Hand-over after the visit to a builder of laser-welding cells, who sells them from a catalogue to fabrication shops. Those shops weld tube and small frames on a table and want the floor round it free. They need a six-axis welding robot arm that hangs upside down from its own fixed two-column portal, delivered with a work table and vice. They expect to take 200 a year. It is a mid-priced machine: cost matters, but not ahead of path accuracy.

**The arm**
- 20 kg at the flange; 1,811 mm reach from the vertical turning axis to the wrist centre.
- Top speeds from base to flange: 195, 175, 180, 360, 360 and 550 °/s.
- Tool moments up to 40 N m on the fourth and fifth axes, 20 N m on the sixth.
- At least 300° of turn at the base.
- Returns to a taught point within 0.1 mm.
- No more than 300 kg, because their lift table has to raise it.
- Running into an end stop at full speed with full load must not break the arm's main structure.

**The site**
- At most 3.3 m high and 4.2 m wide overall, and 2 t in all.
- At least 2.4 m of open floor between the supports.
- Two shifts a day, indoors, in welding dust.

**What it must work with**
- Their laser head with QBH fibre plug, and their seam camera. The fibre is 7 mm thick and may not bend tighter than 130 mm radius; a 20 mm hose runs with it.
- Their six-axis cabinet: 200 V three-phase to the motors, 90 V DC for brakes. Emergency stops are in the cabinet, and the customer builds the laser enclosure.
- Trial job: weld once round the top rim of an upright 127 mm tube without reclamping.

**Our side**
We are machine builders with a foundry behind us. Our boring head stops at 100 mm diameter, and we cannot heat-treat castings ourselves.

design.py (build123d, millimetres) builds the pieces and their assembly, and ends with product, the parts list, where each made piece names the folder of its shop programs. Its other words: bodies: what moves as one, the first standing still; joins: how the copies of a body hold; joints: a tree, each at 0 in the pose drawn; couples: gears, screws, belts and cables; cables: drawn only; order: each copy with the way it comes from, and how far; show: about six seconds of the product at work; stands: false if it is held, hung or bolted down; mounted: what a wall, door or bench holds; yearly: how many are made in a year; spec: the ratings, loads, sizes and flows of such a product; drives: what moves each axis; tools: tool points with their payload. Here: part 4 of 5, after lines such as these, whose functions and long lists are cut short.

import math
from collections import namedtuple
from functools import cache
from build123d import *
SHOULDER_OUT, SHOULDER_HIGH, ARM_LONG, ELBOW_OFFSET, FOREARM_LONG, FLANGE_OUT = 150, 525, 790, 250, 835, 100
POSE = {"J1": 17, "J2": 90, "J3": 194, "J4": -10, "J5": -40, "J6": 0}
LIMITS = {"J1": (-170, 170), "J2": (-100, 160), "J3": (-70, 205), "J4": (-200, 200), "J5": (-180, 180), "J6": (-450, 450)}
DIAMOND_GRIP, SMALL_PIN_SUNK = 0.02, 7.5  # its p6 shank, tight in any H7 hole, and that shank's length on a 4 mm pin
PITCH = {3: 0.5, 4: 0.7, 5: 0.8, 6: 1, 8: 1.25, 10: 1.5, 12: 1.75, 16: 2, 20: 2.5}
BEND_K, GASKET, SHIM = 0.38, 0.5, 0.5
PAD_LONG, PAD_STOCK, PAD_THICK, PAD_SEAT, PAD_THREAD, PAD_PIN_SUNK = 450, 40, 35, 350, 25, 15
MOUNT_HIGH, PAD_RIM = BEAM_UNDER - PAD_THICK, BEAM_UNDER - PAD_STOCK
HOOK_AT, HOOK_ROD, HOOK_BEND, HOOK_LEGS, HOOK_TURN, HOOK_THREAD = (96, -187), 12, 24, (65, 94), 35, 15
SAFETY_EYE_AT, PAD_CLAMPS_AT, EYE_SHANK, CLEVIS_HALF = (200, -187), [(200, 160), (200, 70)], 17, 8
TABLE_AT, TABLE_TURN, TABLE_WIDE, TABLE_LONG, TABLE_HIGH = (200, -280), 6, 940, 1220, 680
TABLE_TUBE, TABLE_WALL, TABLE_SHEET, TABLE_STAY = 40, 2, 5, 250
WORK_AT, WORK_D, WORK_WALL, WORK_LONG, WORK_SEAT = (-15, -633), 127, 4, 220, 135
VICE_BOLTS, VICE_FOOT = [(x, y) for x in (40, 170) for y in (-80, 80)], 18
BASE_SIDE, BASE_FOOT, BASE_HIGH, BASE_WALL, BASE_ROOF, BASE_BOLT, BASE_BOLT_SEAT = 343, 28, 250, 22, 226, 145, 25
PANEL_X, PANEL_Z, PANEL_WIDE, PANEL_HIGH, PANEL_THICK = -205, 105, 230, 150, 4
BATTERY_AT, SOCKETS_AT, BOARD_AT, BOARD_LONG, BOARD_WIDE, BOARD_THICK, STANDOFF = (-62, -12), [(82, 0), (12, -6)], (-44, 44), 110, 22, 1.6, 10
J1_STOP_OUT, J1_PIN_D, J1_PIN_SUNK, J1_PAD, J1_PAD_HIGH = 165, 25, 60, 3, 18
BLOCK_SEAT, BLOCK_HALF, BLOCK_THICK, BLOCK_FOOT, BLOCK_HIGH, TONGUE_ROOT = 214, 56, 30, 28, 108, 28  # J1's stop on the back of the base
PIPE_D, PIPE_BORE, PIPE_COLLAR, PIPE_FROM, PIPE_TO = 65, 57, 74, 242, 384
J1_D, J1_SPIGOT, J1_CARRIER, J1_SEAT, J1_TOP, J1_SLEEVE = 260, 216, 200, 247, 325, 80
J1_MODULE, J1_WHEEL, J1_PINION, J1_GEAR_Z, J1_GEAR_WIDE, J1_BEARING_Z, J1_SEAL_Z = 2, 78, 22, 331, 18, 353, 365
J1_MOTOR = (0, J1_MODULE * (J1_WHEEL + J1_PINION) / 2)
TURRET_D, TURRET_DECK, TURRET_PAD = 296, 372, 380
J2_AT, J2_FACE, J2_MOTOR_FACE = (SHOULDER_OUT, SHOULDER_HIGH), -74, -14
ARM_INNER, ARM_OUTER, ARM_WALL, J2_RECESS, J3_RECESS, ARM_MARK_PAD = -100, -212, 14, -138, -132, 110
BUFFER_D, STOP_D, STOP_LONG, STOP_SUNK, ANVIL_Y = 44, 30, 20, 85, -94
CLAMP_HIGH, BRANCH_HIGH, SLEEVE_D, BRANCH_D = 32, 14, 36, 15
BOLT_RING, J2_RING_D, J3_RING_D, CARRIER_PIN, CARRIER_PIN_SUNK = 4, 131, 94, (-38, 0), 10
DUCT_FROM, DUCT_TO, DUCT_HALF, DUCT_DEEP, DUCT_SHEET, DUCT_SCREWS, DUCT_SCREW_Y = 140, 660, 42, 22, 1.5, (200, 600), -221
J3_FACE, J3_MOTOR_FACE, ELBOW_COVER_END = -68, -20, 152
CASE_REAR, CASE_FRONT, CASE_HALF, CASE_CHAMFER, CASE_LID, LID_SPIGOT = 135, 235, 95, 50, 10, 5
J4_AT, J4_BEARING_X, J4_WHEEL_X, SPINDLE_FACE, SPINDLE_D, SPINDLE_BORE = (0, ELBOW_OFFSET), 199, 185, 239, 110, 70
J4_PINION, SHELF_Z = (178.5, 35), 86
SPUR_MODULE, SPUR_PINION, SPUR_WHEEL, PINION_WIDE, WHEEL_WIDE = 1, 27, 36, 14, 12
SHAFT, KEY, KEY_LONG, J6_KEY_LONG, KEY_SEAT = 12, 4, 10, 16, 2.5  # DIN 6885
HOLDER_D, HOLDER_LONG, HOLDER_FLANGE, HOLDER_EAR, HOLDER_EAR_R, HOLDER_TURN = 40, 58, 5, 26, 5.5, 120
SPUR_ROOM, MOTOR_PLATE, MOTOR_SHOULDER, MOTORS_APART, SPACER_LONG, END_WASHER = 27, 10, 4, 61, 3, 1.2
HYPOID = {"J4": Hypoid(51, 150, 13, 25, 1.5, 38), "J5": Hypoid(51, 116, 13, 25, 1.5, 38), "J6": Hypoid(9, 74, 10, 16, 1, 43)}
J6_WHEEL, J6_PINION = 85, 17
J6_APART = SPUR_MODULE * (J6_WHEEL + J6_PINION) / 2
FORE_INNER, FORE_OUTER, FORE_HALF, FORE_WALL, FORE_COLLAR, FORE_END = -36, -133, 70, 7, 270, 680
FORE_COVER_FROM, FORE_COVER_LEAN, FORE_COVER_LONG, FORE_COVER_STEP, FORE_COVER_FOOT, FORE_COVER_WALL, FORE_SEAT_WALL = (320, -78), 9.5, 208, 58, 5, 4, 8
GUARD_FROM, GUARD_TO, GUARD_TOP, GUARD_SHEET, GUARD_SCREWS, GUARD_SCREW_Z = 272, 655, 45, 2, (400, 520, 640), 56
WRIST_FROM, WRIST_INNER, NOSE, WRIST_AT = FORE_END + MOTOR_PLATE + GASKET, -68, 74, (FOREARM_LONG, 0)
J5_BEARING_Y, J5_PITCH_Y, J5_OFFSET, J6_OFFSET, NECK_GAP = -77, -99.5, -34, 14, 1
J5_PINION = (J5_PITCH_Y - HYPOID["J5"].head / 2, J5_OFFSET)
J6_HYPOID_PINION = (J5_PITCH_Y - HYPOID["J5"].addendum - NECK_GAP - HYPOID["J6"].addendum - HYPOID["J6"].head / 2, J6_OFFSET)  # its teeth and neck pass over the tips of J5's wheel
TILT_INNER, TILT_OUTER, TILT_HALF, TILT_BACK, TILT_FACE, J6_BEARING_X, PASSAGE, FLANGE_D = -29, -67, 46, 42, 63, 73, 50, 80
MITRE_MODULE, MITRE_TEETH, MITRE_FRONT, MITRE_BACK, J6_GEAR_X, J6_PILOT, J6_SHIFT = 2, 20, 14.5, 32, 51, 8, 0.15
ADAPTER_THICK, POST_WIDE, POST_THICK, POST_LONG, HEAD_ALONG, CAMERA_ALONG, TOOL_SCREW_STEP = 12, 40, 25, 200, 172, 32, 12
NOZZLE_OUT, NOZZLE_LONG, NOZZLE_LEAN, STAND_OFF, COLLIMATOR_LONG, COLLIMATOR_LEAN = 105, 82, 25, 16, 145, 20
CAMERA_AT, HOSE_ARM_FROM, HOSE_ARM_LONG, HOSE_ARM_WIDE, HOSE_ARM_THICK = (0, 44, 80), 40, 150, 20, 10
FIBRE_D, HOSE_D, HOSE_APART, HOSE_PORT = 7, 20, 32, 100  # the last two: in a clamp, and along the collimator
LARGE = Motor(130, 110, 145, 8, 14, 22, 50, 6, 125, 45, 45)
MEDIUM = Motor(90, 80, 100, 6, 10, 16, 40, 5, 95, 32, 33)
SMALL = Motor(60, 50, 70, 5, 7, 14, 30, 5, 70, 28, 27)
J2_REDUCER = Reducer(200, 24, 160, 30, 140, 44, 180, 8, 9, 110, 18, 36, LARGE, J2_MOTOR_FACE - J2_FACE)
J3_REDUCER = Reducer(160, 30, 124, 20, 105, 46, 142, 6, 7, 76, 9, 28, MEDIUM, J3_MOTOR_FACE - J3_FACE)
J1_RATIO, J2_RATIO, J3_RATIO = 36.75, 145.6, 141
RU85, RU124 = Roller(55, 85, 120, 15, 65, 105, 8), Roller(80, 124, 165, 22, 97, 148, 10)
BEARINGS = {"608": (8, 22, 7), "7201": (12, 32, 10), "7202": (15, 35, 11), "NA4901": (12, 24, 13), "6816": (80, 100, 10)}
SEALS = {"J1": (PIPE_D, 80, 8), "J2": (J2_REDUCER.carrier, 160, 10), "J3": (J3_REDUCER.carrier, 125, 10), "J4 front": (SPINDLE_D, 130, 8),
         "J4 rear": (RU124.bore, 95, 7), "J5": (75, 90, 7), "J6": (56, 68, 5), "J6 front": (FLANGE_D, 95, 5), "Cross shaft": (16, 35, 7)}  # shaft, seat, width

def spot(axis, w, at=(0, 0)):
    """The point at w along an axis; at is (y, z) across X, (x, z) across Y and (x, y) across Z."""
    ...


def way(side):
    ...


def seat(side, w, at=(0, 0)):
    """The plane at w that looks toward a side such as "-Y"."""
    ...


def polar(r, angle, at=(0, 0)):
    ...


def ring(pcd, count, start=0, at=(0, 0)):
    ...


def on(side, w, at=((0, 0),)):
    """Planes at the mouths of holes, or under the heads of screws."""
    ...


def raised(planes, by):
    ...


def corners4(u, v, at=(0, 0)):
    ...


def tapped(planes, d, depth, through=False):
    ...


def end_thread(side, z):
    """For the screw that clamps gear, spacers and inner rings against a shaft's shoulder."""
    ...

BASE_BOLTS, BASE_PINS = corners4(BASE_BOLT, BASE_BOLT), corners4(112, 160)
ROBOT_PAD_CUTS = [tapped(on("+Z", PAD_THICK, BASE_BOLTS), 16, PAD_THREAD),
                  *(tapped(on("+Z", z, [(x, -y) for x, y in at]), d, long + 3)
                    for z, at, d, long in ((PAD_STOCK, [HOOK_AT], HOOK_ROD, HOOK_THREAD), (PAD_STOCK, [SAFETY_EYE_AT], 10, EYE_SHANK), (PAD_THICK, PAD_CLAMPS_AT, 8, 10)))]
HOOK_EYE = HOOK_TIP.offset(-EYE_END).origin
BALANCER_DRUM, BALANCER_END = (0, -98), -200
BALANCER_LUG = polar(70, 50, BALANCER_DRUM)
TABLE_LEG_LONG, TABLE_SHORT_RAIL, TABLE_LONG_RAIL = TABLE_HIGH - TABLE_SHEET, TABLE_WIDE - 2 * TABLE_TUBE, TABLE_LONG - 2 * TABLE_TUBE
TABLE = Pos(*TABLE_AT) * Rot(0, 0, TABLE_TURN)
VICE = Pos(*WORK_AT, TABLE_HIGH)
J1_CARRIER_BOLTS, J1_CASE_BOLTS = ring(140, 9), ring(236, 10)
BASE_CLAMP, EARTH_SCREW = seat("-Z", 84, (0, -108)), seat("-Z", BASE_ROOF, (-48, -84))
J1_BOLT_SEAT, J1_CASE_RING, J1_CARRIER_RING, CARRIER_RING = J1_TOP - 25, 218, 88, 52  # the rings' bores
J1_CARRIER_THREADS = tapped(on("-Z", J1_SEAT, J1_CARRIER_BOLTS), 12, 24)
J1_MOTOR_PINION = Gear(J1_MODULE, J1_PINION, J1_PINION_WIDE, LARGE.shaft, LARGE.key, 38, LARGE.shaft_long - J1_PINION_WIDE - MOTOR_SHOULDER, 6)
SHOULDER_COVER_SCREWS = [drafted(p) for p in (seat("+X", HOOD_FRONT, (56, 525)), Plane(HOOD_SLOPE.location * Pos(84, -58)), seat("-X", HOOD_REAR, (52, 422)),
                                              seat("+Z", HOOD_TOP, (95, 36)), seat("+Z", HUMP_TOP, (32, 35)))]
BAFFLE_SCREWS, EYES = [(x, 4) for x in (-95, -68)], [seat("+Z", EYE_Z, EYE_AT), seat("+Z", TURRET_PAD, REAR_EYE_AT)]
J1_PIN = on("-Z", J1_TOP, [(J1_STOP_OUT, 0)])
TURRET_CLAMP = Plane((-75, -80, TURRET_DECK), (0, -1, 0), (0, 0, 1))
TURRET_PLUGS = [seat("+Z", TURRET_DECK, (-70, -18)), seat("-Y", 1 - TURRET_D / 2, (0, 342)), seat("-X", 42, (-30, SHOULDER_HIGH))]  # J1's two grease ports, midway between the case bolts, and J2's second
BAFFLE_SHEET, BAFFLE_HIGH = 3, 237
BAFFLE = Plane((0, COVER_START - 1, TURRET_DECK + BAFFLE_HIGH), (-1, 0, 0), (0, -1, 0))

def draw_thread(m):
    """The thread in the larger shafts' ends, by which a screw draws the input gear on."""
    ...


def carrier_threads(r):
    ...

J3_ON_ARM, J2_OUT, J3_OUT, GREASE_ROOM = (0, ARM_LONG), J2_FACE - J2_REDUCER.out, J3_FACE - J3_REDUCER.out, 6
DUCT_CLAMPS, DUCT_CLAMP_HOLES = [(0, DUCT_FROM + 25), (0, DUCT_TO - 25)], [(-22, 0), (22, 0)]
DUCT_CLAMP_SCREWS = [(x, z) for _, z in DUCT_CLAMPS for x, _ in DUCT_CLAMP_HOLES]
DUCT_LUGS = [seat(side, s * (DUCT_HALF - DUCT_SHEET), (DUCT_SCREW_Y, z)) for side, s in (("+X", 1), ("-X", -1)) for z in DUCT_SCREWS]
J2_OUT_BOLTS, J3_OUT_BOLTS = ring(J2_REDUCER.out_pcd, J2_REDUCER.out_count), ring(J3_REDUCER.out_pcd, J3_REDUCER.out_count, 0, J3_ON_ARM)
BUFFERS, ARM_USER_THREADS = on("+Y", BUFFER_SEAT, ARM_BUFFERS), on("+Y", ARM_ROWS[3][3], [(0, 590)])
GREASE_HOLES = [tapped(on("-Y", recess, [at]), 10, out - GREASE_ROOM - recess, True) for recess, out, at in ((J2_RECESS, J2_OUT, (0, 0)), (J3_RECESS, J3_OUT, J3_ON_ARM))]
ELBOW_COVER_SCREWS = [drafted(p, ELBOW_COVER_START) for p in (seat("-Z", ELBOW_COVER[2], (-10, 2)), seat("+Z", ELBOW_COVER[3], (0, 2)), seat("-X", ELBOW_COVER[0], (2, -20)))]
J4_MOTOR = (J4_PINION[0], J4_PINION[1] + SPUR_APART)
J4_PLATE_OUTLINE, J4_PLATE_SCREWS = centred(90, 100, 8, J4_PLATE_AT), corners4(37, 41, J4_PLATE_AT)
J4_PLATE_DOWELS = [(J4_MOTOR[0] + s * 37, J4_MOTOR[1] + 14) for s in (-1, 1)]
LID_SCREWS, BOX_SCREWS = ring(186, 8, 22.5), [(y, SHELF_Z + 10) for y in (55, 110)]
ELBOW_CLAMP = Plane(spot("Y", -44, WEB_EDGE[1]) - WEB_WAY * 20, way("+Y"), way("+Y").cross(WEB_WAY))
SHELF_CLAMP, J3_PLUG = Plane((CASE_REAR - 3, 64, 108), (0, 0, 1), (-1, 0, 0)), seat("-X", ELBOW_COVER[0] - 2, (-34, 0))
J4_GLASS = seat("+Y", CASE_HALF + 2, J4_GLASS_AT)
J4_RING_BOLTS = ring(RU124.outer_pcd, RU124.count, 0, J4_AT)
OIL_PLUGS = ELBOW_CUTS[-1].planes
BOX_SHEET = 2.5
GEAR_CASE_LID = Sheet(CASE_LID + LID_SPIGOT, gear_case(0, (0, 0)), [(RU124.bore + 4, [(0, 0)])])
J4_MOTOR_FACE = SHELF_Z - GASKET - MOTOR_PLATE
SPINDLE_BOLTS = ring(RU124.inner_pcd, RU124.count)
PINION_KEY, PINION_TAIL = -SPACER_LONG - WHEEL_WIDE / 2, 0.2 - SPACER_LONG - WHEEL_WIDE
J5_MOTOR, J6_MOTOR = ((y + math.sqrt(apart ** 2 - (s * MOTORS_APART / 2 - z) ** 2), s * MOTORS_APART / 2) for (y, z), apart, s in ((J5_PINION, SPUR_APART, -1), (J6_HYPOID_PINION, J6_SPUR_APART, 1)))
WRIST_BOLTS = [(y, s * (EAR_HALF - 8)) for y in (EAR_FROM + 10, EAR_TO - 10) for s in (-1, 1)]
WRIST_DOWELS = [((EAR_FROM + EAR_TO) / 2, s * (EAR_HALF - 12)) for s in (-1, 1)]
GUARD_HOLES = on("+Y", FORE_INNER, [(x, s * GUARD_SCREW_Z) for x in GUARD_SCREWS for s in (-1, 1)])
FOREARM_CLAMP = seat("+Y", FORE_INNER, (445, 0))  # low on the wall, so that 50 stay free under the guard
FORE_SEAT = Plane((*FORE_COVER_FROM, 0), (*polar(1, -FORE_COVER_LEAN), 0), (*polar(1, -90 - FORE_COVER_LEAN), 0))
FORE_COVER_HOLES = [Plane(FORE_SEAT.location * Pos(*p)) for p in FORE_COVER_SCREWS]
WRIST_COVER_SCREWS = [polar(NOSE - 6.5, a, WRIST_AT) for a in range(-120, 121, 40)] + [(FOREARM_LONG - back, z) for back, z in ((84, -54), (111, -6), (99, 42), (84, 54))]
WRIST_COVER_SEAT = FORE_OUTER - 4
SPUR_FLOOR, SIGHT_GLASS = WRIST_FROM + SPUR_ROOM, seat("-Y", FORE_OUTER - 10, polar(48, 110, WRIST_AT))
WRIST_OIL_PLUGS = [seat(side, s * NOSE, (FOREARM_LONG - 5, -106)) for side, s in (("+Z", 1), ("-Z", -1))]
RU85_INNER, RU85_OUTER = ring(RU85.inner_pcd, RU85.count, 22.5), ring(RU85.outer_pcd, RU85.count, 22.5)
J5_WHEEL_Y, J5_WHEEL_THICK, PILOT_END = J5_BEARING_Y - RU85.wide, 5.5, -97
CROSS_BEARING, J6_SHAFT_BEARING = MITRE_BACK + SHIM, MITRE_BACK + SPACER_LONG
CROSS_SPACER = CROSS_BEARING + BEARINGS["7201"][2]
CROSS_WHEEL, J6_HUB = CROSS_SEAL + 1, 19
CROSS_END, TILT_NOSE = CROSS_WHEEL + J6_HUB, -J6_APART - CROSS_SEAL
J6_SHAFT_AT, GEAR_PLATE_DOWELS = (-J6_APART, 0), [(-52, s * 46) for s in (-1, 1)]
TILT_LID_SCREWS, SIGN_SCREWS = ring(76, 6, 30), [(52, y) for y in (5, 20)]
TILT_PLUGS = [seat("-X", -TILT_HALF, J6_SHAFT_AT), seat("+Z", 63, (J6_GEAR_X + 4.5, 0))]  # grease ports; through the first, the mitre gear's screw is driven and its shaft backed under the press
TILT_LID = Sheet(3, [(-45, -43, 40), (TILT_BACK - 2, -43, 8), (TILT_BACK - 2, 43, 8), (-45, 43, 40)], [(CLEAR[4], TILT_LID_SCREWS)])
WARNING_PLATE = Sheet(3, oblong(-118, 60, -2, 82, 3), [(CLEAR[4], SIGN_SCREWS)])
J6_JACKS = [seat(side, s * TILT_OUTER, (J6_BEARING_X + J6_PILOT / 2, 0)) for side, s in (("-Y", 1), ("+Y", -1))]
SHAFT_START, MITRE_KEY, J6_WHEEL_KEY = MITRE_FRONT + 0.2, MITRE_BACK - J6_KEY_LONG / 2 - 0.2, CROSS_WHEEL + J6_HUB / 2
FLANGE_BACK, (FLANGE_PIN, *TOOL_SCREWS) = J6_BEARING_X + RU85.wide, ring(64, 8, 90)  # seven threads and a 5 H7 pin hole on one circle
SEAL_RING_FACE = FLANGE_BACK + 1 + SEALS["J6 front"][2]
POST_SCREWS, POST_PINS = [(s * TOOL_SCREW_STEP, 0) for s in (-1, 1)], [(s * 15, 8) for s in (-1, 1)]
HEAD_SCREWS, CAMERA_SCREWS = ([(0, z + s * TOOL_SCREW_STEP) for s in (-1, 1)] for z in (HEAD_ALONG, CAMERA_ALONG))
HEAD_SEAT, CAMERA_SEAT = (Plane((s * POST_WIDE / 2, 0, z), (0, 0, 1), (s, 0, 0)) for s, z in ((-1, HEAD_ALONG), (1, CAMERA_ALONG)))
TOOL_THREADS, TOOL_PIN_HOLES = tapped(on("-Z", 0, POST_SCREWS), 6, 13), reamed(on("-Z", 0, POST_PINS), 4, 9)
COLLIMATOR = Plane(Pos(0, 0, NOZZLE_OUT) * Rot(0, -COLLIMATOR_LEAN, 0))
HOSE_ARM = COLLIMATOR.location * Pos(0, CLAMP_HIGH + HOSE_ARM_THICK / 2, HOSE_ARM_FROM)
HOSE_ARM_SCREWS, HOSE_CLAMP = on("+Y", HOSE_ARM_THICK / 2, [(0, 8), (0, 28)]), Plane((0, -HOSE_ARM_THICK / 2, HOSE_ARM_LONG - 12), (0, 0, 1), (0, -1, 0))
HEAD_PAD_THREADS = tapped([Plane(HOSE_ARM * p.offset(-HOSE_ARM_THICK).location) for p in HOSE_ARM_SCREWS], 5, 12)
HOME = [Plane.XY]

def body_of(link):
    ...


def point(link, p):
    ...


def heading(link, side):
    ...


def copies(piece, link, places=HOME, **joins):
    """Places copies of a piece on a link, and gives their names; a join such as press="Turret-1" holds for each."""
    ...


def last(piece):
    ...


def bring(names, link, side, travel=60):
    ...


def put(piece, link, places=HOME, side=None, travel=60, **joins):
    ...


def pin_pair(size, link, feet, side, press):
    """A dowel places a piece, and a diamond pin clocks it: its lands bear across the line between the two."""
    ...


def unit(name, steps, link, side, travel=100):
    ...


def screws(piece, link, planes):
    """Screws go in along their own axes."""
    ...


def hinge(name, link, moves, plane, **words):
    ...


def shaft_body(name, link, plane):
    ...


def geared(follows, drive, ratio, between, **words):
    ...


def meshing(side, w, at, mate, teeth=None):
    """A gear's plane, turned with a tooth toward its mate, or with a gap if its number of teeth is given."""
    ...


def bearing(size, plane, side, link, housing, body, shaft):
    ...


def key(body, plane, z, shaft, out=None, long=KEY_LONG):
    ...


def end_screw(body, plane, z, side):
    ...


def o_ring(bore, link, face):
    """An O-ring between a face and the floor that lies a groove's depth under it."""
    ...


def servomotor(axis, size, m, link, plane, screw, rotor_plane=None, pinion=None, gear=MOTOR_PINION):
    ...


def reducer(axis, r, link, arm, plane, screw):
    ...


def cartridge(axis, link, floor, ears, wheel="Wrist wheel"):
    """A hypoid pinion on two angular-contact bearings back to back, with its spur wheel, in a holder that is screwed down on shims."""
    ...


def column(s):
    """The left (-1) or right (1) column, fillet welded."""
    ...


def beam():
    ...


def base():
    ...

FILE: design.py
def turret():
    centre = meshing("+Z", 0, (0, 0), J1_MOTOR)
    shaft_body("J1 input", "turret", centre.offset(J1_GEAR_Z))
    # The reducer's input sleeve comes loose: it stands on the anvil while gear and bearing are pressed on, and then slides into mesh.
    drive = put("J1 reducer input", "J1 input", [centre]) + put("Centre gear", "J1 input", [meshing("-Z", J1_GEAR_Z + J1_GEAR_WIDE, (0, 0), J1_MOTOR)], "+Z", press="J1 reducer input-1")
    drive += bearing("6816", centre.offset(J1_BEARING_Z), 1, "turret", "Turret-1", "J1 input", "J1 reducer input-1")
    gearbox = [{"put": copies("J1 reducer case", "turret") + copies("J1 reducer carrier", "base")}, *unit("centre gear", drive, "turret", "+Z")]
    gearbox += o_ring(J1_CASE_RING, "turret", seat("+Z", J1_TOP)) + o_ring(J1_CARRIER_RING, "base", seat("-Z", J1_SEAT))
    steps = put("Turret", "turret") + put("J1 seal", "turret", on("+Z", J1_SEAL_Z), "-Z", press="Turret-1")
    steps += unit("J1 reducer", gearbox, "turret", "-Z") + screws("Screw M10x40", "turret", on("-Z", J1_BOLT_SEAT, J1_CASE_BOLTS))
    steps += screws("Eyebolt", "turret", EYES)
    steps += screws("Oil plug", "turret", raised(TURRET_PLUGS, 1)) + screws("Harness clamp", "turret", [TURRET_CLAMP])
    steps += put("J1 stop pin", "turret", J1_PIN, "-Z", J1_PIN_SUNK + 10, press="Turret-1")
    return (unit("turret", steps, "base", "+Z", 150) + screws("Screw M12x40", "base", on("-Z", BASE_ROOF, J1_CARRIER_BOLTS))
            + put("Pipe grommet", "base", on("+Z", PIPE_TO), "+Z", press="Cable pipe-1") + put("Pipe grommet", "base", on("-Z", PIPE_FROM), "-Z", press="Cable pipe-1")
            + servomotor("J1", "Large", LARGE, "turret", Plane((*J1_MOTOR, TURRET_PAD), (-1, 0, 0), (0, 0, -1)), "Screw M8x30",
                         meshing("-Z", TURRET_PAD, J1_MOTOR, (0, 0), J1_PINION), "J1 motor pinion", J1_MOTOR_PINION)
            + put("Turret baffle", "turret", [BAFFLE], "+Z", 240) + screws("Button screw M5x12", "turret", on("+Z", TURRET_DECK + BAFFLE_SHEET, BAFFLE_SCREWS))
            + reducer("J2", J2_REDUCER, "turret", "upper arm", seat("-Y", J2_FACE, J2_AT), "Screw M8x25")
            + servomotor("J2", "Large", LARGE, "turret", Plane(spot("Y", J2_MOTOR_FACE, J2_AT), (0, 0, -1), (0, -1, 0)), "Screw M8x30")
            + screws("Screw M6x60", "J2 rotor", on("-Y", J2_OUT + 6, [J2_AT]))
            + put("Shoulder cover", "turret", HOME, "+Y", 230) + screws("Button screw M5x12", "turret", SHOULDER_COVER_SCREWS))


def upper_arm():
    steps = put("Upper arm", "upper arm") + put("Duct clamp", "upper arm", on("-Y", ARM_OUTER, DUCT_CLAMPS), "-Y") + screws("Screw M4x12", "upper arm", on("-Y", ARM_OUTER - 5, DUCT_CLAMP_SCREWS))
    for at in BUFFERS:
        steps += put("Stop pin", "upper arm", [at], "+Y", STOP_SUNK + 10, press="Upper arm-1") + put("Stop buffer", "upper arm", [at], "+Y", press=last("Stop pin"))
    steps += screws("Oil plug", "upper arm", [hole.planes[0].offset(1) for hole in GREASE_HOLES])
    return (unit("upper arm", steps, "upper arm", "-Y") + put("J2 bolt ring", "upper arm", on("-Y", J2_RECESS), "-Y", 80) + screws("Screw M10x40", "upper arm", on("-Y", J2_RECESS - BOLT_RING, J2_OUT_BOLTS))
            + put("Harness duct", "upper arm", [Plane((0, ARM_OUTER - DUCT_DEEP, 0), (0, 0, 1), (0, 1, 0))], "-Y") + screws("Button screw M5x10", "upper arm", raised(DUCT_LUGS, DUCT_SHEET)))


def elbow():
    steps = put("Elbow housing", "elbow") + put("J4 front seal", "elbow", on("+X", CASE_FRONT - 8, [J4_AT]), "+X", press="Elbow housing-1")
    steps += bring(copies("J4 bearing outer", "elbow", on("+X", J4_BEARING_X, [J4_AT])) + copies("J4 bearing inner", "forearm", on("+X", J4_BEARING_X)), "elbow", "-X", 100)
    steps += screws("Screw M5x20", "elbow", on("+X", CASE_FRONT - 5, J4_RING_BOLTS))
    steps += put("J4 spindle", "forearm", on("+X", SPINDLE_FACE), "+X", 130) + put("J4 shim", "forearm", on("+X", J4_BEARING_X - SHIM), "-X", 90)
    steps += put("J4 hypoid wheel", "forearm", on("+X", J4_WHEEL_X), "-X", 90)
    steps += put("Forearm", "forearm", HOME, "+X") + screws("Screw M5x65", "forearm", on("-X", J4_WHEEL_X, SPINDLE_BOLTS))
    steps += cartridge("J4", "elbow", meshing("+Z", SHELF_Z + SPUR_ROOM, J4_PINION, J4_MOTOR), way("+X"))
    steps += pin_pair("4x16", "elbow", on("-Z", SHELF_Z + SMALL_PIN_SUNK, J4_PLATE_DOWELS), "-Z", "Elbow housing-1")
    steps += put("J4 plate gasket", "elbow", on("+Z", SHELF_Z - GASKET), "-Z") + put("J4 motor plate", "elbow", HOME, "-Z")
    steps += screws("Screw M5x20", "elbow", on("-Z", J4_MOTOR_FACE, J4_PLATE_SCREWS))
    steps += servomotor("J4", "Small", SMALL, "elbow", Plane((*J4_MOTOR, J4_MOTOR_FACE), (0, 1, 0), (0, 0, 1)), "Screw M5x14", meshing("+Z", J4_MOTOR_FACE, J4_MOTOR, J4_PINION, SPUR_PINION), "Motor pinion")
    back = CASE_REAR - GASKET - CASE_LID
    lid = put("Gear case lid", "elbow", on("+X", back, [J4_AT])) + put("J4 rear seal", "elbow", on("-X", back + GEAR_CASE_LID.thick, [J4_AT]), "+X", press="Gear case lid-1")
    steps += put("Lid gasket", "elbow", on("-X", CASE_REAR, [J4_AT]), "-X") + unit("gear case lid", lid, "elbow", "-X")
    steps += screws("Screw M5x20", "elbow", on("-X", back, [(y, z + ELBOW_OFFSET) for y, z in LID_SCREWS]))
    steps += screws("Harness clamp", "elbow", [ELBOW_CLAMP]) + screws("Branch clamp", "elbow", [SHELF_CLAMP]) + screws("Branch clamp", "forearm", [FOREARM_CLAMP])
    steps += screws("Oil sight glass", "elbow", [J4_GLASS]) + screws("Oil plug", "elbow", raised([*OIL_PLUGS, J3_PLUG], 1)) + reducer("J3", J3_REDUCER, "elbow", "upper arm", seat("-Y", J3_FACE), "Screw M6x35")
    steps += servomotor("J3", "Medium", MEDIUM, "elbow", Plane((0, J3_MOTOR_FACE, 0), (0, 0, -1), (0, -1, 0)), "Screw M6x25")
    steps += screws("Screw M6x60", "J3 rotor", on("-Y", J3_OUT + 6))
    return (unit("elbow", steps, "elbow", "+Y") + put("J3 bolt ring", "upper arm", on("-Y", J3_RECESS, [J3_ON_ARM]), "-Y", 80)
            + screws("Screw M10x40", "upper arm", on("-Y", J3_RECESS - BOLT_RING, J3_OUT_BOLTS))
            + put("Elbow cover", "elbow", HOME, "+Y", 200) + screws("Button screw M5x12", "elbow", ELBOW_COVER_SCREWS)
            + put("Elbow box", "elbow", on("-X", CASE_FRONT + BOX_SHEET), "+X", 150) + screws("Button screw M5x10", "elbow", on("+X", CASE_FRONT + BOX_SHEET, BOX_SCREWS)))


def wrist_drive():
    """Both wrist motors on their plate, which slides into the forearm as one."""
    steps = put("Wrist motor plate", "forearm")
    for axis, at, pinion, plugs in (("J6", J6_MOTOR, J6_HYPOID_PINION, "+Y"), ("J5", J5_MOTOR, J5_PINION, "-Y")):
        steps += servomotor(axis, "Small", SMALL, "forearm", Plane(spot("X", FORE_END, at), way(plugs), way("+X")), "Screw M5x14", meshing("+X", FORE_END, at, pinion, SPUR_PINION), "Motor pinion")
    gasket = put("Wrist plate gasket", "forearm", on("+X", WRIST_FROM - GASKET), "+X")
    pins = pin_pair("4x24", "forearm", on("+X", FORE_END - SMALL_PIN_SUNK, WRIST_DOWELS), "+X", "Forearm-1")
    return pins + unit("wrist drive", steps + gasket, "forearm", "+X", 300)


def tilt_body():
    cross, along = meshing("-Y", -J6_APART, (0, 0), (1, 0), MITRE_TEETH), meshing("+X", 0, J6_SHAFT_AT, (0, 0))
    shaft_body("J6 cross", "wrist", cross.offset(CROSS_BEARING))
    shaft_body("J6 shaft", "wrist", along.offset(J6_SHAFT_BEARING))
    steps = put("Tilt body", "wrist") + put("J6 seal", "wrist", on("-X", J6_GEAR_X - 1), "+X", press="Tilt body-1")
    steps += put("Wear sleeve", "wrist", on("-Y", TILT_OUTER), "-Y", press="Tilt body-1")
    steps += bearing("7201", cross.offset(CROSS_SPACER + SPACER_LONG), 1, "wrist", "Tilt body-1", "J6 cross", "J6 cross shaft-1") + put("J6 cross shaft", "J6 cross", [cross], "-Y")
    steps += put("Mitre spacer", "J6 cross", [cross.offset(CROSS_SPACER)], "+Y", 80) + bearing("7201", cross.offset(CROSS_BEARING), -1, "wrist", "Tilt body-1", "J6 cross", "J6 cross shaft-1")
    steps += put("J6 shim", "J6 cross", [cross.offset(MITRE_BACK)], "+Y") + key("J6 cross", cross, MITRE_KEY, "J6 cross shaft-1", Vector(0, 60, 0), J6_KEY_LONG)
    steps += put("Mitre gear", "J6 cross", [cross], "+Y", press="J6 cross shaft-1") + end_screw("J6 cross", cross, MITRE_FRONT, -1)
    steps += put("Cross shaft seal", "wrist", on("+Y", TILT_NOSE), "-Y", press="Tilt body-1")
    steps += put("Bearing NA4901 outer", "wrist", [along.offset(J6_SHAFT_BEARING)], "+X", press="Tilt body-1") + put("Mitre gear", "J6 shaft", [along], "+Y")
    pinion = put("J6 pinion shaft", "J6 shaft", [along]) + put("Bearing NA4901 inner", "J6 shaft", [along.offset(J6_SHAFT_BEARING)], "-X", press="J6 pinion shaft-1")
    pinion += put("Mitre spacer", "J6 shaft", [along.offset(MITRE_BACK)], "-X") + key("J6 shaft", along, MITRE_KEY, "J6 pinion shaft-1", long=J6_KEY_LONG)
    steps += unit("J6 pinion", pinion, "wrist", "+X") + put("End washer", "J6 shaft", [along.offset(MITRE_FRONT - END_WASHER)], [Vector(-8, 0, 0), Vector(0, 60, 0)])
    steps += put("Button screw M5x12", "J6 shaft", on("-X", MITRE_FRONT - END_WASHER, [J6_SHAFT_AT]), [Vector(-16, 0, 0), Vector(0, 60, 0)])
    steps += put("J6 ring gear", "flange", on("+X", 0), "+X") + bearing("608", along.offset(TILT_FACE), 1, "wrist", "J6 bearing plate-1", "J6 shaft", "J6 pinion shaft-1")
    steps += pin_pair("4x16", "wrist", on("+X", TILT_FACE - 7.8, GEAR_PLATE_DOWELS), "+X", "Tilt body-1") + put("J6 bearing plate", "wrist", HOME, "+X")
    steps += screws("Oil plug", "wrist", raised(TILT_PLUGS, 1))
    steps += bring(copies("Wrist bearing outer", "wrist", on("+X", J6_BEARING_X)) + copies("Wrist bearing inner", "flange", on("+X", J6_BEARING_X), press="J6 ring gear-1"), "wrist", "+X")
    steps += put("Flange", "flange", on("+X", 0), "+X") + screws("Screw M5x30", "flange", on("+X", FLANGE_OUT - 6, RU85_INNER))
    steps += screws("Set screw M4x6", "wrist", raised(J6_JACKS, TILT_OUTER + RU85.d / 2 + 6))
    seal = put("J6 seal ring", "wrist", on("+X", 0)) + put("J6 front seal", "wrist", on("+X", SEAL_RING_FACE - SEALS["J6 front"][2]), "+X", press="J6 seal ring-1")
    steps += unit("J6 seal ring", seal, "wrist", "+X") + screws("Screw M5x40", "wrist", on("+X", SEAL_RING_FACE, RU85_OUTER))
    lid = TILT_INNER + GASKET + TILT_LID.thick
    steps += put("Tilt gasket", "wrist", on("-Y", TILT_INNER + GASKET), "+Y") + put("Tilt lid", "wrist", on("-Y", lid), "+Y") + screws("Button screw M4x10", "wrist", on("+Y", lid, TILT_LID_SCREWS))
    wheel = cross.offset(CROSS_WHEEL)
    return (unit("tilt body", steps, "wrist", "+Y") + put("J5 shim", "wrist", on("-Y", J5_WHEEL_Y), "-Y") + put("J5 hypoid wheel", "wrist", on("-Y", J5_WHEEL_Y), "-Y")
            + screws("Countersunk screw M5x30", "wrist", on("-Y", J5_WHEEL_Y - J5_WHEEL_THICK, RU85_INNER)) + put("J6 shim", "J6 cross", [wheel], "-Y")
            + key("J6 cross", cross, J6_WHEEL_KEY, "J6 cross shaft-1", Vector(0, -40, 0), J6_KEY_LONG) + put("J6 hypoid wheel", "J6 cross", [wheel], "-Y", press="J6 cross shaft-1")
            + end_screw("J6 cross", cross, CROSS_END, 1))


def wrist():
    steps = put("Wrist case", "forearm") + put("J5 seal", "forearm", on("+Y", WRIST_INNER - SEALS["J5"][2], [WRIST_AT]), "+Y", press="Wrist case-1")
    steps += bring(copies("Wrist bearing outer", "forearm", on("-Y", J5_BEARING_Y, [WRIST_AT])) + copies("Wrist bearing inner", "wrist", on("-Y", J5_BEARING_Y)), "forearm", "-Y")
    steps += screws("Screw M5x18", "forearm", on("-Y", J5_WHEEL_Y + 5.4, [(x + FOREARM_LONG, z) for x, z in RU85_OUTER])) + tilt_body()
    ears = spot("X", 0, polar(1, HOLDER_TURN))
    steps += cartridge("J5", "forearm", meshing("+X", SPUR_FLOOR, J5_PINION, J5_MOTOR), ears)
    steps += cartridge("J6", "forearm", meshing("+X", SPUR_FLOOR, J6_HYPOID_PINION, J6_MOTOR), ears, "Wrist pinion") + screws("Oil plug", "forearm", raised(WRIST_OIL_PLUGS, 1))
    steps += put("Wrist gasket", "forearm", on("-Y", FORE_OUTER), "-Y") + put("Wrist cover", "forearm", [Pos(0, -GASKET, 0)], "-Y")
    steps += screws("Screw M4x12", "forearm", on("-Y", WRIST_COVER_SEAT - GASKET, WRIST_COVER_SCREWS)) + screws("Oil sight glass", "forearm", [SIGHT_GLASS.offset(GASKET)])
    return (unit("wrist", steps, "forearm", "+X") + [s for k, out in enumerate((-80, 80)) for s in put("Screw M6x35", "forearm", on("+X", WRIST_FROM + 13, WRIST_BOLTS[k::2]), [Vector(40, 0, 0), Vector(0, 0, out / 4), Vector(0, -250, out)])]
            + put("Forearm cover", "forearm", [FORE_SEAT], FORE_SEAT.z_dir) + put("Screw M4x12", "forearm", raised(FORE_COVER_HOLES, FORE_COVER_FOOT), FORE_SEAT.z_dir, 30)
            + put("Conduit guard", "forearm", on("-Y", GUARD_TOP), "+Y") + screws("Button screw M4x8", "forearm", raised(GUARD_HOLES, GUARD_SHEET))
            + put("Warning plate", "wrist", on("+Z", -63 - WARNING_PLATE.thick), "-Z") + screws("Button screw M4x10", "wrist", on("-Z", -63 - WARNING_PLATE.thick, SIGN_SCREWS)))


POST_FROM = FLANGE_OUT + ADAPTER_THICK
POST = seat("+X", POST_FROM).location
HEAD, CAMERA = POST * HEAD_SEAT.location, POST * CAMERA_SEAT.location


def tool():
    def dowels(face, side):
        return put("Dowel 4x16", "flange", [face * Pos(*p, -8) for p in POST_PINS], side, press="Tool post-1")
    steps = put("Tool post", "flange", [POST]) + dowels(POST, "-X") + dowels(CAMERA, "+Y") + dowels(HEAD, "-Y")
    steps += put("Tool adapter", "flange", on("+X", FLANGE_OUT), "-X") + screws("Screw M6x20", "flange", on("-X", FLANGE_OUT + 3, POST_SCREWS))
    steps += put("Dowel 5x16", "flange", on("+X", FLANGE_OUT - 6, [FLANGE_PIN]), "-X", press="Tool adapter-1")
    steps = unit("tool post", steps, "flange", "+X") + screws("Screw M4x20", "flange", on("+X", POST_FROM, TOOL_SCREWS))
    for piece, place, side, other, holes in (("Seam camera", CAMERA, "+Y", "-Y", CAMERA_SCREWS), ("Laser head", HEAD, "-Y", "+Y", HEAD_SCREWS)):
        steps += put(piece, "flange", [place], side) + screws("Screw M6x50", "flange", on(other, way(other).Y * POST_WIDE / 2, [(POST_FROM + z, 0) for _, z in holes]))
    arm = put("Hose arm", "flange", [HEAD * HOSE_ARM]) + put("Twin clamp", "flange", [HEAD * HOSE_ARM * HOSE_CLAMP.location], "-Z", 18)
    return steps + unit("hose arm", arm, "flange", "+Z", 100) + put("Screw M5x20", "flange", [HEAD * HOSE_ARM * p.location for p in HOSE_ARM_SCREWS], "+Z", 23)


HOOK = Pos(*HOOK_AT, PAD_RIM + HOOK_THREAD)
BALANCER = HOOK * Pos(HOOK_EYE)
PAD_CLAMPS = [Plane((*at, MOUNT_HIGH), (0, -1, 0), (0, 0, -1)) for at in PAD_CLAMPS_AT]


def balancer():
    bolt, nut = (BALANCER * seat(side, s * CLEVIS_HALF).location for side, s in (("-Y", -1), ("+Y", 1)))
    steps = put("Balancer hook", "portal", [HOOK]) + put("Nut M12", "portal", on("-Z", PAD_RIM, [HOOK_AT]), "+Z")
    return (unit("hook", steps, "portal", "-Z", 20) + put("Spring balancer", "portal", [BALANCER], "-Z")
            + put("Screw M8x25", "portal", [bolt], "-Y") + put("Nut M8", "portal", [nut], "+Y", 15))


def table():
    x, y, half = (TABLE_WIDE - TABLE_TUBE) / 2, (TABLE_LONG - TABLE_TUBE) / 2, TABLE_TUBE / 2
    steps = put("Table top", "portal", [TABLE * Pos(0, 0, TABLE_LEG_LONG)]) + put("Table leg", "portal", [TABLE * Pos(*p) for p in corners4(x, y)], "-Z", weld="Table top-1")
    for z, top in ((TABLE_LEG_LONG - half, ["Table top-1"]), (TABLE_STAY, [])):
        for k, s in enumerate((-1, 1)):
            steps += put("Table short rail", "portal", [TABLE * seat("+X", half - x, (s * y, z)).location], "-Z", z + 30, weld=[f"Table leg-{k + 1}", f"Table leg-{k + 3}", *top])
            steps += put("Table long rail", "portal", [TABLE * seat("-Y", y - half, (s * x, z)).location], "-Z", z + 30, weld=[f"Table leg-{2 * k + 1}", f"Table leg-{2 * k + 2}", *top])
    bolts = [(WORK_AT[0] + u, WORK_AT[1] + v) for u, v in VICE_BOLTS]
    steps += put("Bench vice", "portal", [VICE], "+Z") + screws("Bolt M12x40", "portal", on("+Z", TABLE_HIGH + VICE_FOOT, bolts)) + put("Nut M12", "portal", on("-Z", TABLE_LEG_LONG, bolts), "-Z")
    return unit("table", steps + put("Work tube", "portal", [VICE * Pos(0, 0, WORK_SEAT)], "+Z", 100, clamp="Bench vice-1"), "portal", "-Y", 1500)


for name, link, moves, plane in (("J1", "base", "turret", seat("+Z", 290)), ("J2", "turret", "upper arm", seat("+Y", J2_FACE, J2_AT)), ("J3", "upper arm", "elbow", seat("-Y", J3_FACE, J3_ON_ARM)),
                                 ("J4", "elbow", "forearm", seat("+X", J4_BEARING_X, J4_AT)), ("J5", "forearm", "wrist", seat("-Y", J5_BEARING_Y, WRIST_AT)), ("J6", "wrist", "flange", seat("+X", J6_BEARING_X))):
    hinge(name, link, moves, plane, range=[end - POSE[name] for end in LIMITS[name]])

ORDER = column(-1) + column(1) + beam() + put("Dowel 8x30", "base", on("+Z", -PAD_PIN_SUNK, BASE_PINS[::3]), "+Z", press="Robot pad-1") + balancer()
ORDER += unit("robot", base() + turret() + upper_arm() + elbow() + wrist_drive() + wrist(), "base", "+Z")
for piece, z in (("Washer M16", BASE_BOLT_SEAT), ("Screw M16x50", BASE_BOLT_SEAT + 3)):
    ORDER += [s for p in BASE_BOLTS for s in put(piece, "base", on("+Z", z, [p]), [Vector(0, 0, 70), Vector(*p) * 1.5])]
ORDER += tool() + screws("Eyebolt", "portal", on("-Z", PAD_RIM, [SAFETY_EYE_AT])) + screws("Twin clamp", "portal", PAD_CLAMPS) + table()

SPUR = -SPUR_WHEEL / SPUR_PINION
geared("J1 input", "J1", J1_RATIO, ["J1 reducer input-1", "J1 reducer carrier-1"], unit=True)
geared("J1 rotor", "J1 input", J1_WHEEL / J1_PINION, ["J1 motor pinion-1", "Centre gear-1"])
geared("J2 rotor", "J2", -J2_RATIO, ["J2 reducer input-1", "J2 reducer carrier-1"], unit=True)
geared("J3 rotor", "J3", -J3_RATIO, ["J3 reducer input-1", "J3 reducer carrier-1"], unit=True)
geared("J4 pinion", "J4", HYPOID["J4"].ratio, ["J4 hypoid pinion-1", "J4 hypoid wheel-1"], unit=True)
geared("J4 rotor", "J4 pinion", SPUR, ["Motor pinion-1", "Wrist wheel-1"])
geared("J5 pinion", "J5", HYPOID["J5"].ratio, ["J5 hypoid pinion-1", "J5 hypoid wheel-1"], unit=True)
geared("J5 rotor", "J5 pinion", SPUR, ["Motor pinion-3", "Wrist wheel-2"])
geared("J6 shaft", "J6", -J6_WHEEL / J6_PINION, ["J6 pinion shaft-1", "J6 ring gear-1"])
geared("J6 cross", "J6 shaft", -1, ["Mitre gear-1", "Mitre gear-2"])
geared("J6 pinion", "J6 cross", HYPOID["J6"].ratio, ["J6 hypoid pinion-1", "J6 hypoid wheel-1"], unit=True)
geared("J6 rotor", "J6 pinion", -1, ["Motor pinion-2", "Wrist pinion-1"])


# ---------------------------------------------------------------- cables
def route(link, *points):
    return [(body_of(link), Vector(point(link, p))) for p in points]

def tangents(path):
    steps = [b[1] - a[1] for a, b in zip(path, path[1:])]
    return [(a / a.length ** 2 + b / b.length ** 2).normalized() for a, b in zip(steps[:1] + steps, steps + steps[-1:])]


def cable(d, finish, path):
    return {"d": d, "finish": finish, "through": [[body, [round(v, 1) for v in p], [round(v, 3) for v in t]] for (body, p), t in zip(path, tangents(path))]}


def beside(path, u, v, k=0, across=(1, 0, 0)):
    """The same way, shifted by u and v within the bundle; at point k, u runs along across."""
    ways, sides = tangents(path), {k: Vector(across)}
    for i, before in [(k, k), *((i, i - 1) for i in range(k + 1, len(path))), *((i, i + 1) for i in range(k - 1, -1, -1))]:
        sides[i] = (sides[before] - ways[i] * sides[before].dot(ways[i])).normalized()
    return [(body, p + sides[i] * u + ways[i].cross(sides[i]) * v) for i, (body, p) in enumerate(path)]


def through(link, clamp, high=CLAMP_HIGH):
    return route(link, *(clamp.from_local_coords((x, 0, high)) for x in (-9, 9)))


DUCT_Y, LEAD_STEP = ARM_OUTER - 10, 6.5
# The leads are robot cable for 360 degrees of twist a metre. From clamp to clamp they are free for 600 through J1 and 665 through J4: 280 and 300 degrees a metre.
RISER = route("base", (-75, -88, 62)) + through("base", BASE_CLAMP) + route("base", (58, -88, 52), (78, -36, 72), (42, -2, 122), (6, 0, 180), (0, 0, 236), (0, 0, 300)) + route("turret", (0, 0, PIPE_TO))
OVER_DECK = route("turret", (-14, -6, 422), (-52, -26, 426))
SHOULDER_LOOP = through("turret", TURRET_CLAMP) + route("turret", (-72, -140, 394), (-45, -205, 372), (35, -275, 378), (115, -305, 445)) + route("upper arm", (5, -285, 20), (0, -234, 100))
IN_DUCT = route("upper arm", (0, DUCT_Y, DUCT_FROM), (0, DUCT_Y, DUCT_FROM + 20), (0, DUCT_Y, DUCT_TO - 20), (0, DUCT_Y, DUCT_TO + 5))
ELBOW_LOOP = route("upper arm", (-8, -232, 710), (-100, -272, 765)) + route("elbow", (220, -282, -20), (276, -222, 10), (262, -125, 30)) + through("elbow", ELBOW_CLAMP)
INTO_BOX = route("elbow", (232, -4, 43), (205, 9, 46))
TRUNK = RISER + OVER_DECK + SHOULDER_LOOP + IN_DUCT + ELBOW_LOOP + INTO_BOX
TO_WRIST = (route("elbow", (160, 8, 35), (120, 34, 48)) + through("elbow", SHELF_CLAMP, BRANCH_HIGH)
            + route("elbow", (100, 76, 165), (62, 90, 215), (16, 70, 248), (10, 22, 254), (56, 0, ELBOW_OFFSET), (120, 0, ELBOW_OFFSET))
            + route("forearm", (200, 0, 0), (330, -16, 0)) + through("forearm", FOREARM_CLAMP, BRANCH_HIGH))


def in_trunk(u, v, upto=None):
    return beside(TRUNK, u, v, TRUNK.index(IN_DUCT[1]), heading("upper arm", "+X"))[:upto]


def lead(socket, place, *branch, d=0, at=None):
    """A motor's lead for power, earth and brake (socket 0) or its encoder's (socket 1); one with a place at of its own leaves the trunk on the turret."""
    y, z = -SOCKETS_AT[socket][0], PANEL_Z + SOCKETS_AT[socket][1] + place * 10
    trunk = in_trunk(*at, len(RISER)) if at else in_trunk(place * LEAD_STEP, (socket - 0.5) * LEAD_STEP)
    return cable(d or 6 - socket, "black rubber", route("base", (PANEL_X + 10, y, z), (PANEL_X + 45, y, z + 4)) + trunk + [p for part in branch for p in part])


def on_collimator(*points):
    return route("flange", *((HEAD * COLLIMATOR.location * Pos(p)).position for p in points))


# Fibre and hose are each gripped twice under the pad, hang side by side in the balancer's sling, and are gripped again before they run straight into the head.
HOSE_CLAMP_END, SLING = HOSE_ARM_FROM + HOSE_ARM_LONG, route("portal", (232, -262, 1990), (230, -272, 1950))
FIBRE = ([p for clamp in PAD_CLAMPS for p in through("portal", clamp)] + route("portal", (210, -60, 2560), (226, -155, 2472), (236, -200, 2350), (237, -226, 2170)) + SLING
         + route("portal", (226, -297, 1815), (222, -324, 1609), (203, -351, 1476), (151, -444, 1385), (84, -560, 1401), (45, -614, 1486), (38, -606, 1586), (65, -538, 1667),
                 (126, -431, 1676), (186, -358, 1595), (233, -371, 1453), (271, -465, 1352))
         + on_collimator((-52, 13, 314), (-11, 2.5, 251), (0, 0, HOSE_CLAMP_END), (0, 0, HOSE_CLAMP_END - 24), (0, 0, COLLIMATOR_LONG)))  # no bend is under its least radius of 130
TIED, AT_SLING, HOSE_LAY = (FIBRE_D + HOSE_D + 1) / 2, FIBRE.index(SLING[0]), -12  # below the sling the hose winds round the fibre, by so many degrees a point
FROM_PAD = (0, way("-Z"))
HOSE = (beside(FIBRE, HOSE_APART, 0, *FROM_PAD)[:4] + [beside(FIBRE, *polar(TIED, HOSE_LAY * max(k - AT_SLING - 1, 0)), *FROM_PAD)[k] for k in range(4, len(FIBRE) - 5)]
        + on_collimator((-54, -12, 312), (-11, -29, 251), *((0, -HOSE_APART, z) for z in (HOSE_CLAMP_END, HOSE_CLAMP_END - 24, HOSE_PORT))))
PLUG_Z, EARTH_LUG = PANEL_Z + BOARD_AT[1] - 0.8, route("base", *(EARTH_SCREW.from_local_coords(p) for p in ((-8, 0, 1), (-10, 0, 14))))
BOX_TO_BOARD = route("base", (-91, 70, 115), (-80, 70, 116), (-72, 72, 135), (-100, 78, 148), (-170, 82, PLUG_Z), (-190, 82, PLUG_Z))
BOARD_TO_SOCKET = route("base", (-190, 6, PLUG_Z), (-178, 6, PLUG_Z), (-166, -8, 140), (-178, -23, 124), (PANEL_X + 10, -23, 124))
EARTH = "#7fb52a plastic"
CABLES = [
    lead(0, -2.5, route("turret", (-14, 8, 428), (-44, 28, 452), (-72, 56, 458), (-78, 88, 474), (-78, 100, 505), (-78, 100, 511.8)), d=10, at=(-3, -11.8)),  # J1
    lead(1, -2.5, route("turret", (-12, 12, 440), (-34, 26, 468), (-62, 48, 530), (-64, 78, 567), (-64, 90, 568)), at=(5, -9.2)),
    lead(0, 2.5, route("turret", (22, 6, 425), (62, 14, 442), (115, 34, 445), (146, 78, 447), (150, 110, 447), (150, 117.7, 447)), d=10, at=(3, 11.2)),  # J2
    lead(1, 2.5, route("turret", (22, 0, 416), (64, 8, 430), (84, 70, 432), (98, 152, 450), (128, 174, 462), (140, 174, 462)), at=(-5, 8.7)),
    lead(0, -1.5, route("elbow", (160, 0, 10), (112, 2, -38), (76, 10, -54), (42, 42, -88), (8, 80, -94), (0, 91, -72), (0, 91, -61.2)), d=7),  # J3
    lead(1, -1.5, route("elbow", (160, 8, 10), (112, 10, -38), (76, 18, -54), (44, 70, -82), (8, 110, -82), (0, 120, -61), (0, 120, -50.4))),
    lead(0, -0.5, route("elbow", (192, 12, 0), (186, 26, -60), (186, 98, -68), (182, 132, -34), (178.5, 115, -8), (178.5, 107.3, -8))),  # J4
    lead(1, -0.5, route("elbow", (182, 12, 0), (172, 26, -60), (170, 97, -72), (174, 123, -54), (178.5, 107, -33), (178.5, 100.1, -33))),
    lead(0, 0.5, beside(TO_WRIST, -3.2, -3.2), route("forearm", (486, -34, -14), (508, -66, -26), (532, -100, -32), (566, -112, -30.5), (586.2, -112, -30.5))),  # J5, by angled plugs
    lead(1, 0.5, beside(TO_WRIST, -3.2, 3.2), route("forearm", (490, -32, -5), (514, -62, -15), (534, -92, -23), (554, -103, -29), (565.1, -103.5, -30.5))),
    lead(0, 1.5, beside(TO_WRIST, 3.2, -3.2), route("forearm", (500, -10, 2), (550, 6, 20), (586, -4, 29), (596, -32, 30.5), (596, -45.8, 30.5))),  # J6
    lead(1, 1.5, beside(TO_WRIST, 3.2, 3.2), route("forearm", (495, -14, 11), (530, -4, 23), (562, -12, 29), (571, -38, 30.5), (571, -53, 30.5))),
    *(cable(2, finish, beside(path, u, 0, plug, heading("base", "+Z"))) for path, plug in ((BOX_TO_BOARD, len(BOX_TO_BOARD) - 1), (BOARD_TO_SOCKET, 0))
      for finish, u in (("red plastic", -1.25), ("black plastic", 1.25))),
    cable(3, EARTH, route("base", (PANEL_X + 10, -90, 141), (-170, -90, 143), (-90, -80, 160)) + EARTH_LUG[::-1]),  # the power socket's earth pin to the base
    cable(3, EARTH, EARTH_LUG + route("base", (-74, -92, 140), (-66, -104, 80)) + in_trunk(-11, 8, TRUNK.index(IN_DUCT[0]))[1:] + route("upper arm", (-19, -228, 138), (-22, -224, 159))),  # on to the upper arm's clamp
    cable(SLEEVE_D, "#77767a rubber", SHOULDER_LOOP), cable(SLEEVE_D, "#9a989c rubber", ELBOW_LOOP), cable(SLEEVE_D, "#77767a rubber", RISER[1:]),  # sleeves
    cable(HOSE_D, "black rubber", HOSE),  # gas, water out and back, and head control in one sleeve; the run from the pad's clamps to the cabinets is left out
    cable(FIBRE_D, "#e6d98a plastic", FIBRE),
    cable(5, "black rubber", on_collimator((-13, -HOSE_APART, 58), (-24, -HOSE_APART, 57))
          + route("flange", (223, -146, -25), (222, -104, 11), (190, -33, 46), (151, 30, 54), (144, 42, 28), (144, 42, 18))),  # seam camera
    cable(36, "black rubber", beside(FIBRE, HOSE_D / 2, 0, *FROM_PAD)[AT_SLING:AT_SLING + 2]), cable(2.5, "steel", route("portal", *((BALANCER * Pos(0, 0, BALANCER_END - z)).position for z in (0, 20)), (214, -258, 1990))),  # the balancer's sling and rope
    cable(3, "steel", route("portal", (*SAFETY_EYE_AT, PAD_RIM - 45), (208, -186, 2520), (BALANCER * Pos(spot("Y", 0, polar(10, 80, BALANCER_LUG)))).position)),  # its safety wire
]

# ---------------------------------------------------------------- pieces
YELLOW, BLUE, GREY, BROWN, BLACK, RED = "#f2cf0c paint", "#0b5486 paint", "#38393b paint", "#3a332c paint", "black paint", "#c8281e plastic"
# Upper arm, elbow housing, forearm, wrist case and tilt body are solution treated, quenched and aged to T6 before they are machined
STEEL, SHEET, IRON, CAST_ALLOY, ALLOY = "mild steel S235", "steel DC01", "cast iron", "aluminium A356", "aluminium 6061-T6"
SHEET_ALLOY, GEAR_STEEL, SHAFT_STEEL, DARK = "aluminium 5052-H32", "case-hardening steel 16MnCr5", "alloy steel 42CrMo4", "blackened steel"
MADE = [(STEEL, BLUE, ["Column", "Beam", "Foot plate", "Foot rib", "Cap plate", "Knee brace", "Knee strip", "Beam rib", "Beam lid", "Column lug", "Robot pad", "Cable trunking"]),
        (STEEL, BROWN, ["Table leg", "Table short rail", "Table long rail", "Table top"]), (STEEL, "zinc steel", ["Balancer hook"]),
        (IRON, GREY, ["Base"]), (IRON, YELLOW, ["Turret"]), (STEEL, GREY, ["Connector plate"]), ("FR4", "green plastic", ["Battery board"]),
        (CAST_ALLOY, YELLOW, ["Upper arm", "Elbow housing", "Forearm", "Forearm cover", "Wrist case", "Wrist cover", "Tilt body"]), ("ABS", YELLOW, ["Shoulder cover", "Elbow cover"]),
        (SHEET, YELLOW, ["Turret baffle", "Harness duct", "Elbow box"]), (SHEET_ALLOY, YELLOW, ["Conduit guard", "Tilt lid"]), (SHEET_ALLOY, "white paint", ["Warning plate"]),
        (ALLOY, YELLOW, ["J4 motor plate", "Wrist motor plate", "J6 bearing plate"]), (ALLOY, GREY, ["Gear case lid"]), (ALLOY, "aluminium", ["Tool adapter", "Tool post", "Hose arm"]),
        ("structural steel S355", GREY, ["J1 stop block"]), ("wear steel 450 HB", DARK, ["J2 bolt ring", "J3 bolt ring"]),
        (GEAR_STEEL, "steel", ["Centre gear", "J1 motor pinion", "Motor pinion", "Wrist pinion", "Wrist wheel"]),
        (SHAFT_STEEL, "steel", ["J6 cross shaft", "J6 pinion shaft", "J6 ring gear"]), (SHAFT_STEEL, DARK, ["Stop pin", "J1 stop pin"]),
        ("steel C45", DARK, ["Cable pipe", "J4 spindle", "Flange", "J6 seal ring"]), ("steel C45", "steel", ["Pinion holder", "Spacer ring", "Preload spacer", "Mitre spacer"]), (SHEET, "steel", ["J4 shim", "J5 shim"]),
        ("card", "card", ["Lid gasket", "J4 plate gasket", "Wrist plate gasket", "Wrist gasket", "Tilt gasket"])]  # oil-proof gasket paper
PIECES = {name: {"folder": name.lower().replace(" ", "_"), "material": material, "finish": finish} for material, finish, names in MADE for name in names}
PIECES["Work tube"] = {"bought": "steel tube 127x4, 220 long", "material": STEEL, "finish": "steel", "prop": True}


def thread(male, d, start, end):
    return {"male": male, "d": d, "pitch": PITCH[d], "from": list(start), "to": list(end)}


def threads(cut):
    return [thread(False, cut.d, p.origin, p.offset(-cut.depth).origin) for p in cut.planes]


def bought(what, *parts):
    """Parts (name, finish, grams, threads) of one bought unit."""
    for name, finish, grams, *tapped_holes in parts:
        PIECES[name] = {"bought": what, "finish": finish, "grams": grams, **({"threads": tapped_holes[0]} if tapped_holes else {})}


PIECES["Balancer hook"]["threads"] = [thread(True, HOOK_ROD, (0, 0, 0), (0, 0, -2 * HOOK_THREAD))]
PIECES["Robot pad"]["threads"] = [t for cut in ROBOT_PAD_CUTS for t in threads(cut)]
for size, what, grams in (("Large", "2.7 kW 12 N m, 130 flange", (7000, 2800, 1900, 500)), ("Medium", "1 kW 4 N m, 90 flange", (2900, 1200, 900, 350)), ("Small", "400 W 1.27 N m, 60 flange", (850, 350, 400, 100))):
    bought(f"AC servomotor 200 V {what}, 5000 rpm, with FKM oil seal on the shaft, thermal protector, 90 V brake and absolute encoder",
           *((f"{size} motor {part}", finish, g) for (part, finish), g in zip((("stator", BLACK), ("rotor", "steel"), ("brake", BLACK), ("encoder", RED)), grams)))
for size, motor in (("Large", LARGE), ("Medium", MEDIUM)):
    PIECES[size + " motor rotor"]["threads"] = threads(*draw_thread(motor))
bought(f"hollow cycloidal reducer, RV-100C class, {J1_RATIO}:1, 980 N m, with main bearings and seal",
       ("J1 reducer case", BLACK, 8000), ("J1 reducer carrier", DARK, 10800, threads(J1_CARRIER_THREADS)), ("J1 reducer input", "steel", 700))
for axis, r, what, grams in (("J2", J2_REDUCER, f"RV-125N class, {J2_RATIO}:1, 1225 N m", (4600, 8800, 400)), ("J3", J3_REDUCER, f"RV-42N class, {J3_RATIO}:1, 412 N m", (2400, 3700, 200))):
    bought(f"cycloidal reducer, {what}, with main bearings and input gear",
           (axis + " reducer case", BLACK, grams[0]), (axis + " reducer carrier", DARK, grams[1], threads(carrier_threads(r))), (axis + " reducer input", "steel", grams[2]))
    PIECES[axis + " O-ring"] = {"bought": f"ORING {r.spigot - 4}x2", "material": "rubber NBR", "finish": "black rubber"}
for axis, grams in (("J4", 1250), ("J5", 350), ("J6", 260)):
    bought(f"hypoid reducer gear set {HYPOID[axis].ratio}:1, case-hardened and lapped", (axis + " hypoid pinion", "steel", 135, threads(end_thread("-Z", PINION_TAIL))), (axis + " hypoid wheel", "steel", grams))
bought(f"straight mitre gear, module {MITRE_MODULE}, {MITRE_TEETH} teeth, case-hardened and lapped", ("Mitre gear", "steel", 80))
bought("crossed-roller bearing RU124, 80x165x22, sealed", ("J4 bearing inner", "steel", 1100), ("J4 bearing outer", "steel", 1500, threads(tapped(on("+Z", RU124.wide, ring(RU124.outer_pcd, RU124.count)), 5, RU124.wide))))
bought("crossed-roller bearing 55x120x15, sealed, with plain holes in both rings", ("Wrist bearing inner", DARK, 380), ("Wrist bearing outer", DARK, 620))
bought("ball bearing 6816 C3, 80x100x10", ("Bearing 6816 inner", "steel", 55), ("Bearing 6816 outer", "steel", 95))
for kind, size, grams in (("40 degree angular-contact ball bearing", "7202", (15, 30)), ("40 degree angular-contact ball bearing", "7201", (12, 24)), ("needle roller bearing", "NA4901", (9, 17))):
    bought("{} {}, {}x{}x{}".format(kind, size, *BEARINGS[size]), (f"Bearing {size} inner", "steel", grams[0]), (f"Bearing {size} outer", "steel", grams[1]))
PIECES.update({f"Bearing 608 {part}": {"bought": "BEARING 608"} for part in ("inner", "outer")})
for axis, size in SEALS.items():
    PIECES[axis + " seal"] = {"bought": "radial shaft seal {}x{}x{} NBR".format(*size), "material": "rubber NBR", "finish": "black rubber"}
bought("battery box for four 1.5 V D cells, 6 V, with screw lid", ("Battery box", "black plastic", 750))
bought("keyed panel socket, Han 16 B housing with two levers, modular insert, 9 poles of 40 A, 24 of 10 A and earth, 250 V", ("Base socket", "grey paint", 300))
bought("keyed panel socket, Han 10 B housing with two levers, 42 signal poles of 10 A", ("Encoder socket", "grey paint", 220))
bought("eyebolt DIN 580 M10", ("Eyebolt", "zinc steel", 100, [thread(True, 10, (0, 0, 0), (0, 0, -EYE_SHANK))]))
for name, bore, grams in (("Harness clamp", SLEEVE_D, 60), ("Branch clamp", BRANCH_D, 30), ("Twin clamp", f"for two lines of {FIBRE_D} and {HOSE_D}", 85)):
    bought(f"rubber-lined cable clamp {bore} with M8 stud", (name, "zinc steel", grams, [thread(True, 8, (0, 0, 0), (0, 0, -10))]))
bought("padded steel cable clamp 30x15 with earth tag", ("Duct clamp", "zinc steel", 45))
bought("ring terminal 5.3 for 2.5 mm2", ("Earth lug", "zinc steel", 1))
bought("toothed lock washer DIN 6797 A 5.3", ("Toothed washer", "zinc steel", 0.18))
bought("washer ISO 7093 M5", ("End washer", "steel", 1.5))
bought("shim ring DIN 988 12x18x0.5", ("J6 shim", "steel", 0.5))
bought("shim ring DIN 988 5x10x0.5", ("Holder shim", "steel", 0.23))
bought("oil sight glass M12 with sealing ring", ("Oil sight glass", "aluminium", 6, [thread(True, 12, (0, 0, 0), (0, 0, -8))]))
bought("hardened stainless wear sleeve 74x75x10", ("Wear sleeve", "steel", 8))
PIECES["Pipe grommet"] = {"bought": "edge grommet 57", "material": "rubber NBR", "finish": "black rubber"}
PIECES["Stop buffer"] = {"bought": f"urethane sleeve {STOP_D}x{BUFFER_D}x{STOP_LONG}, 95 Shore A", "material": "TPU", "finish": "black plastic"}
PIECES["J1 stop pad"] = {"bought": f"urethane pad {BLOCK_THICK}x{J1_PAD_HIGH}x{J1_PAD}, 95 Shore A", "material": "TPU", "finish": "black plastic"}
bought("fibre laser welding head with QBH socket, water cooled", ("Laser head", "dark grey paint", 1300, threads(TOOL_THREADS) + threads(HEAD_PAD_THREADS)))
bought("seam camera 24 V 5 W, 300 working distance, on a clamped swivel foot", ("Seam camera", "#e0284a paint", 320, threads(TOOL_THREADS)))
bought("spring balancer 3 to 5 kg with hose clip", ("Spring balancer", "#7c8a68 paint", 1100))
bought("bench vice, 180 jaws, with screw clamp", ("Bench vice", "#12365a paint", 36000))
SCREW_STANDARD = {"Screw": "ISO4762", "Button screw": "ISO7380", "Countersunk screw": "ISO10642", "Set screw": "ISO4026", "Bolt": "ISO4017", "Nut": "ISO4032", "Washer": "ISO7089", "Dowel": "ISO2338"}
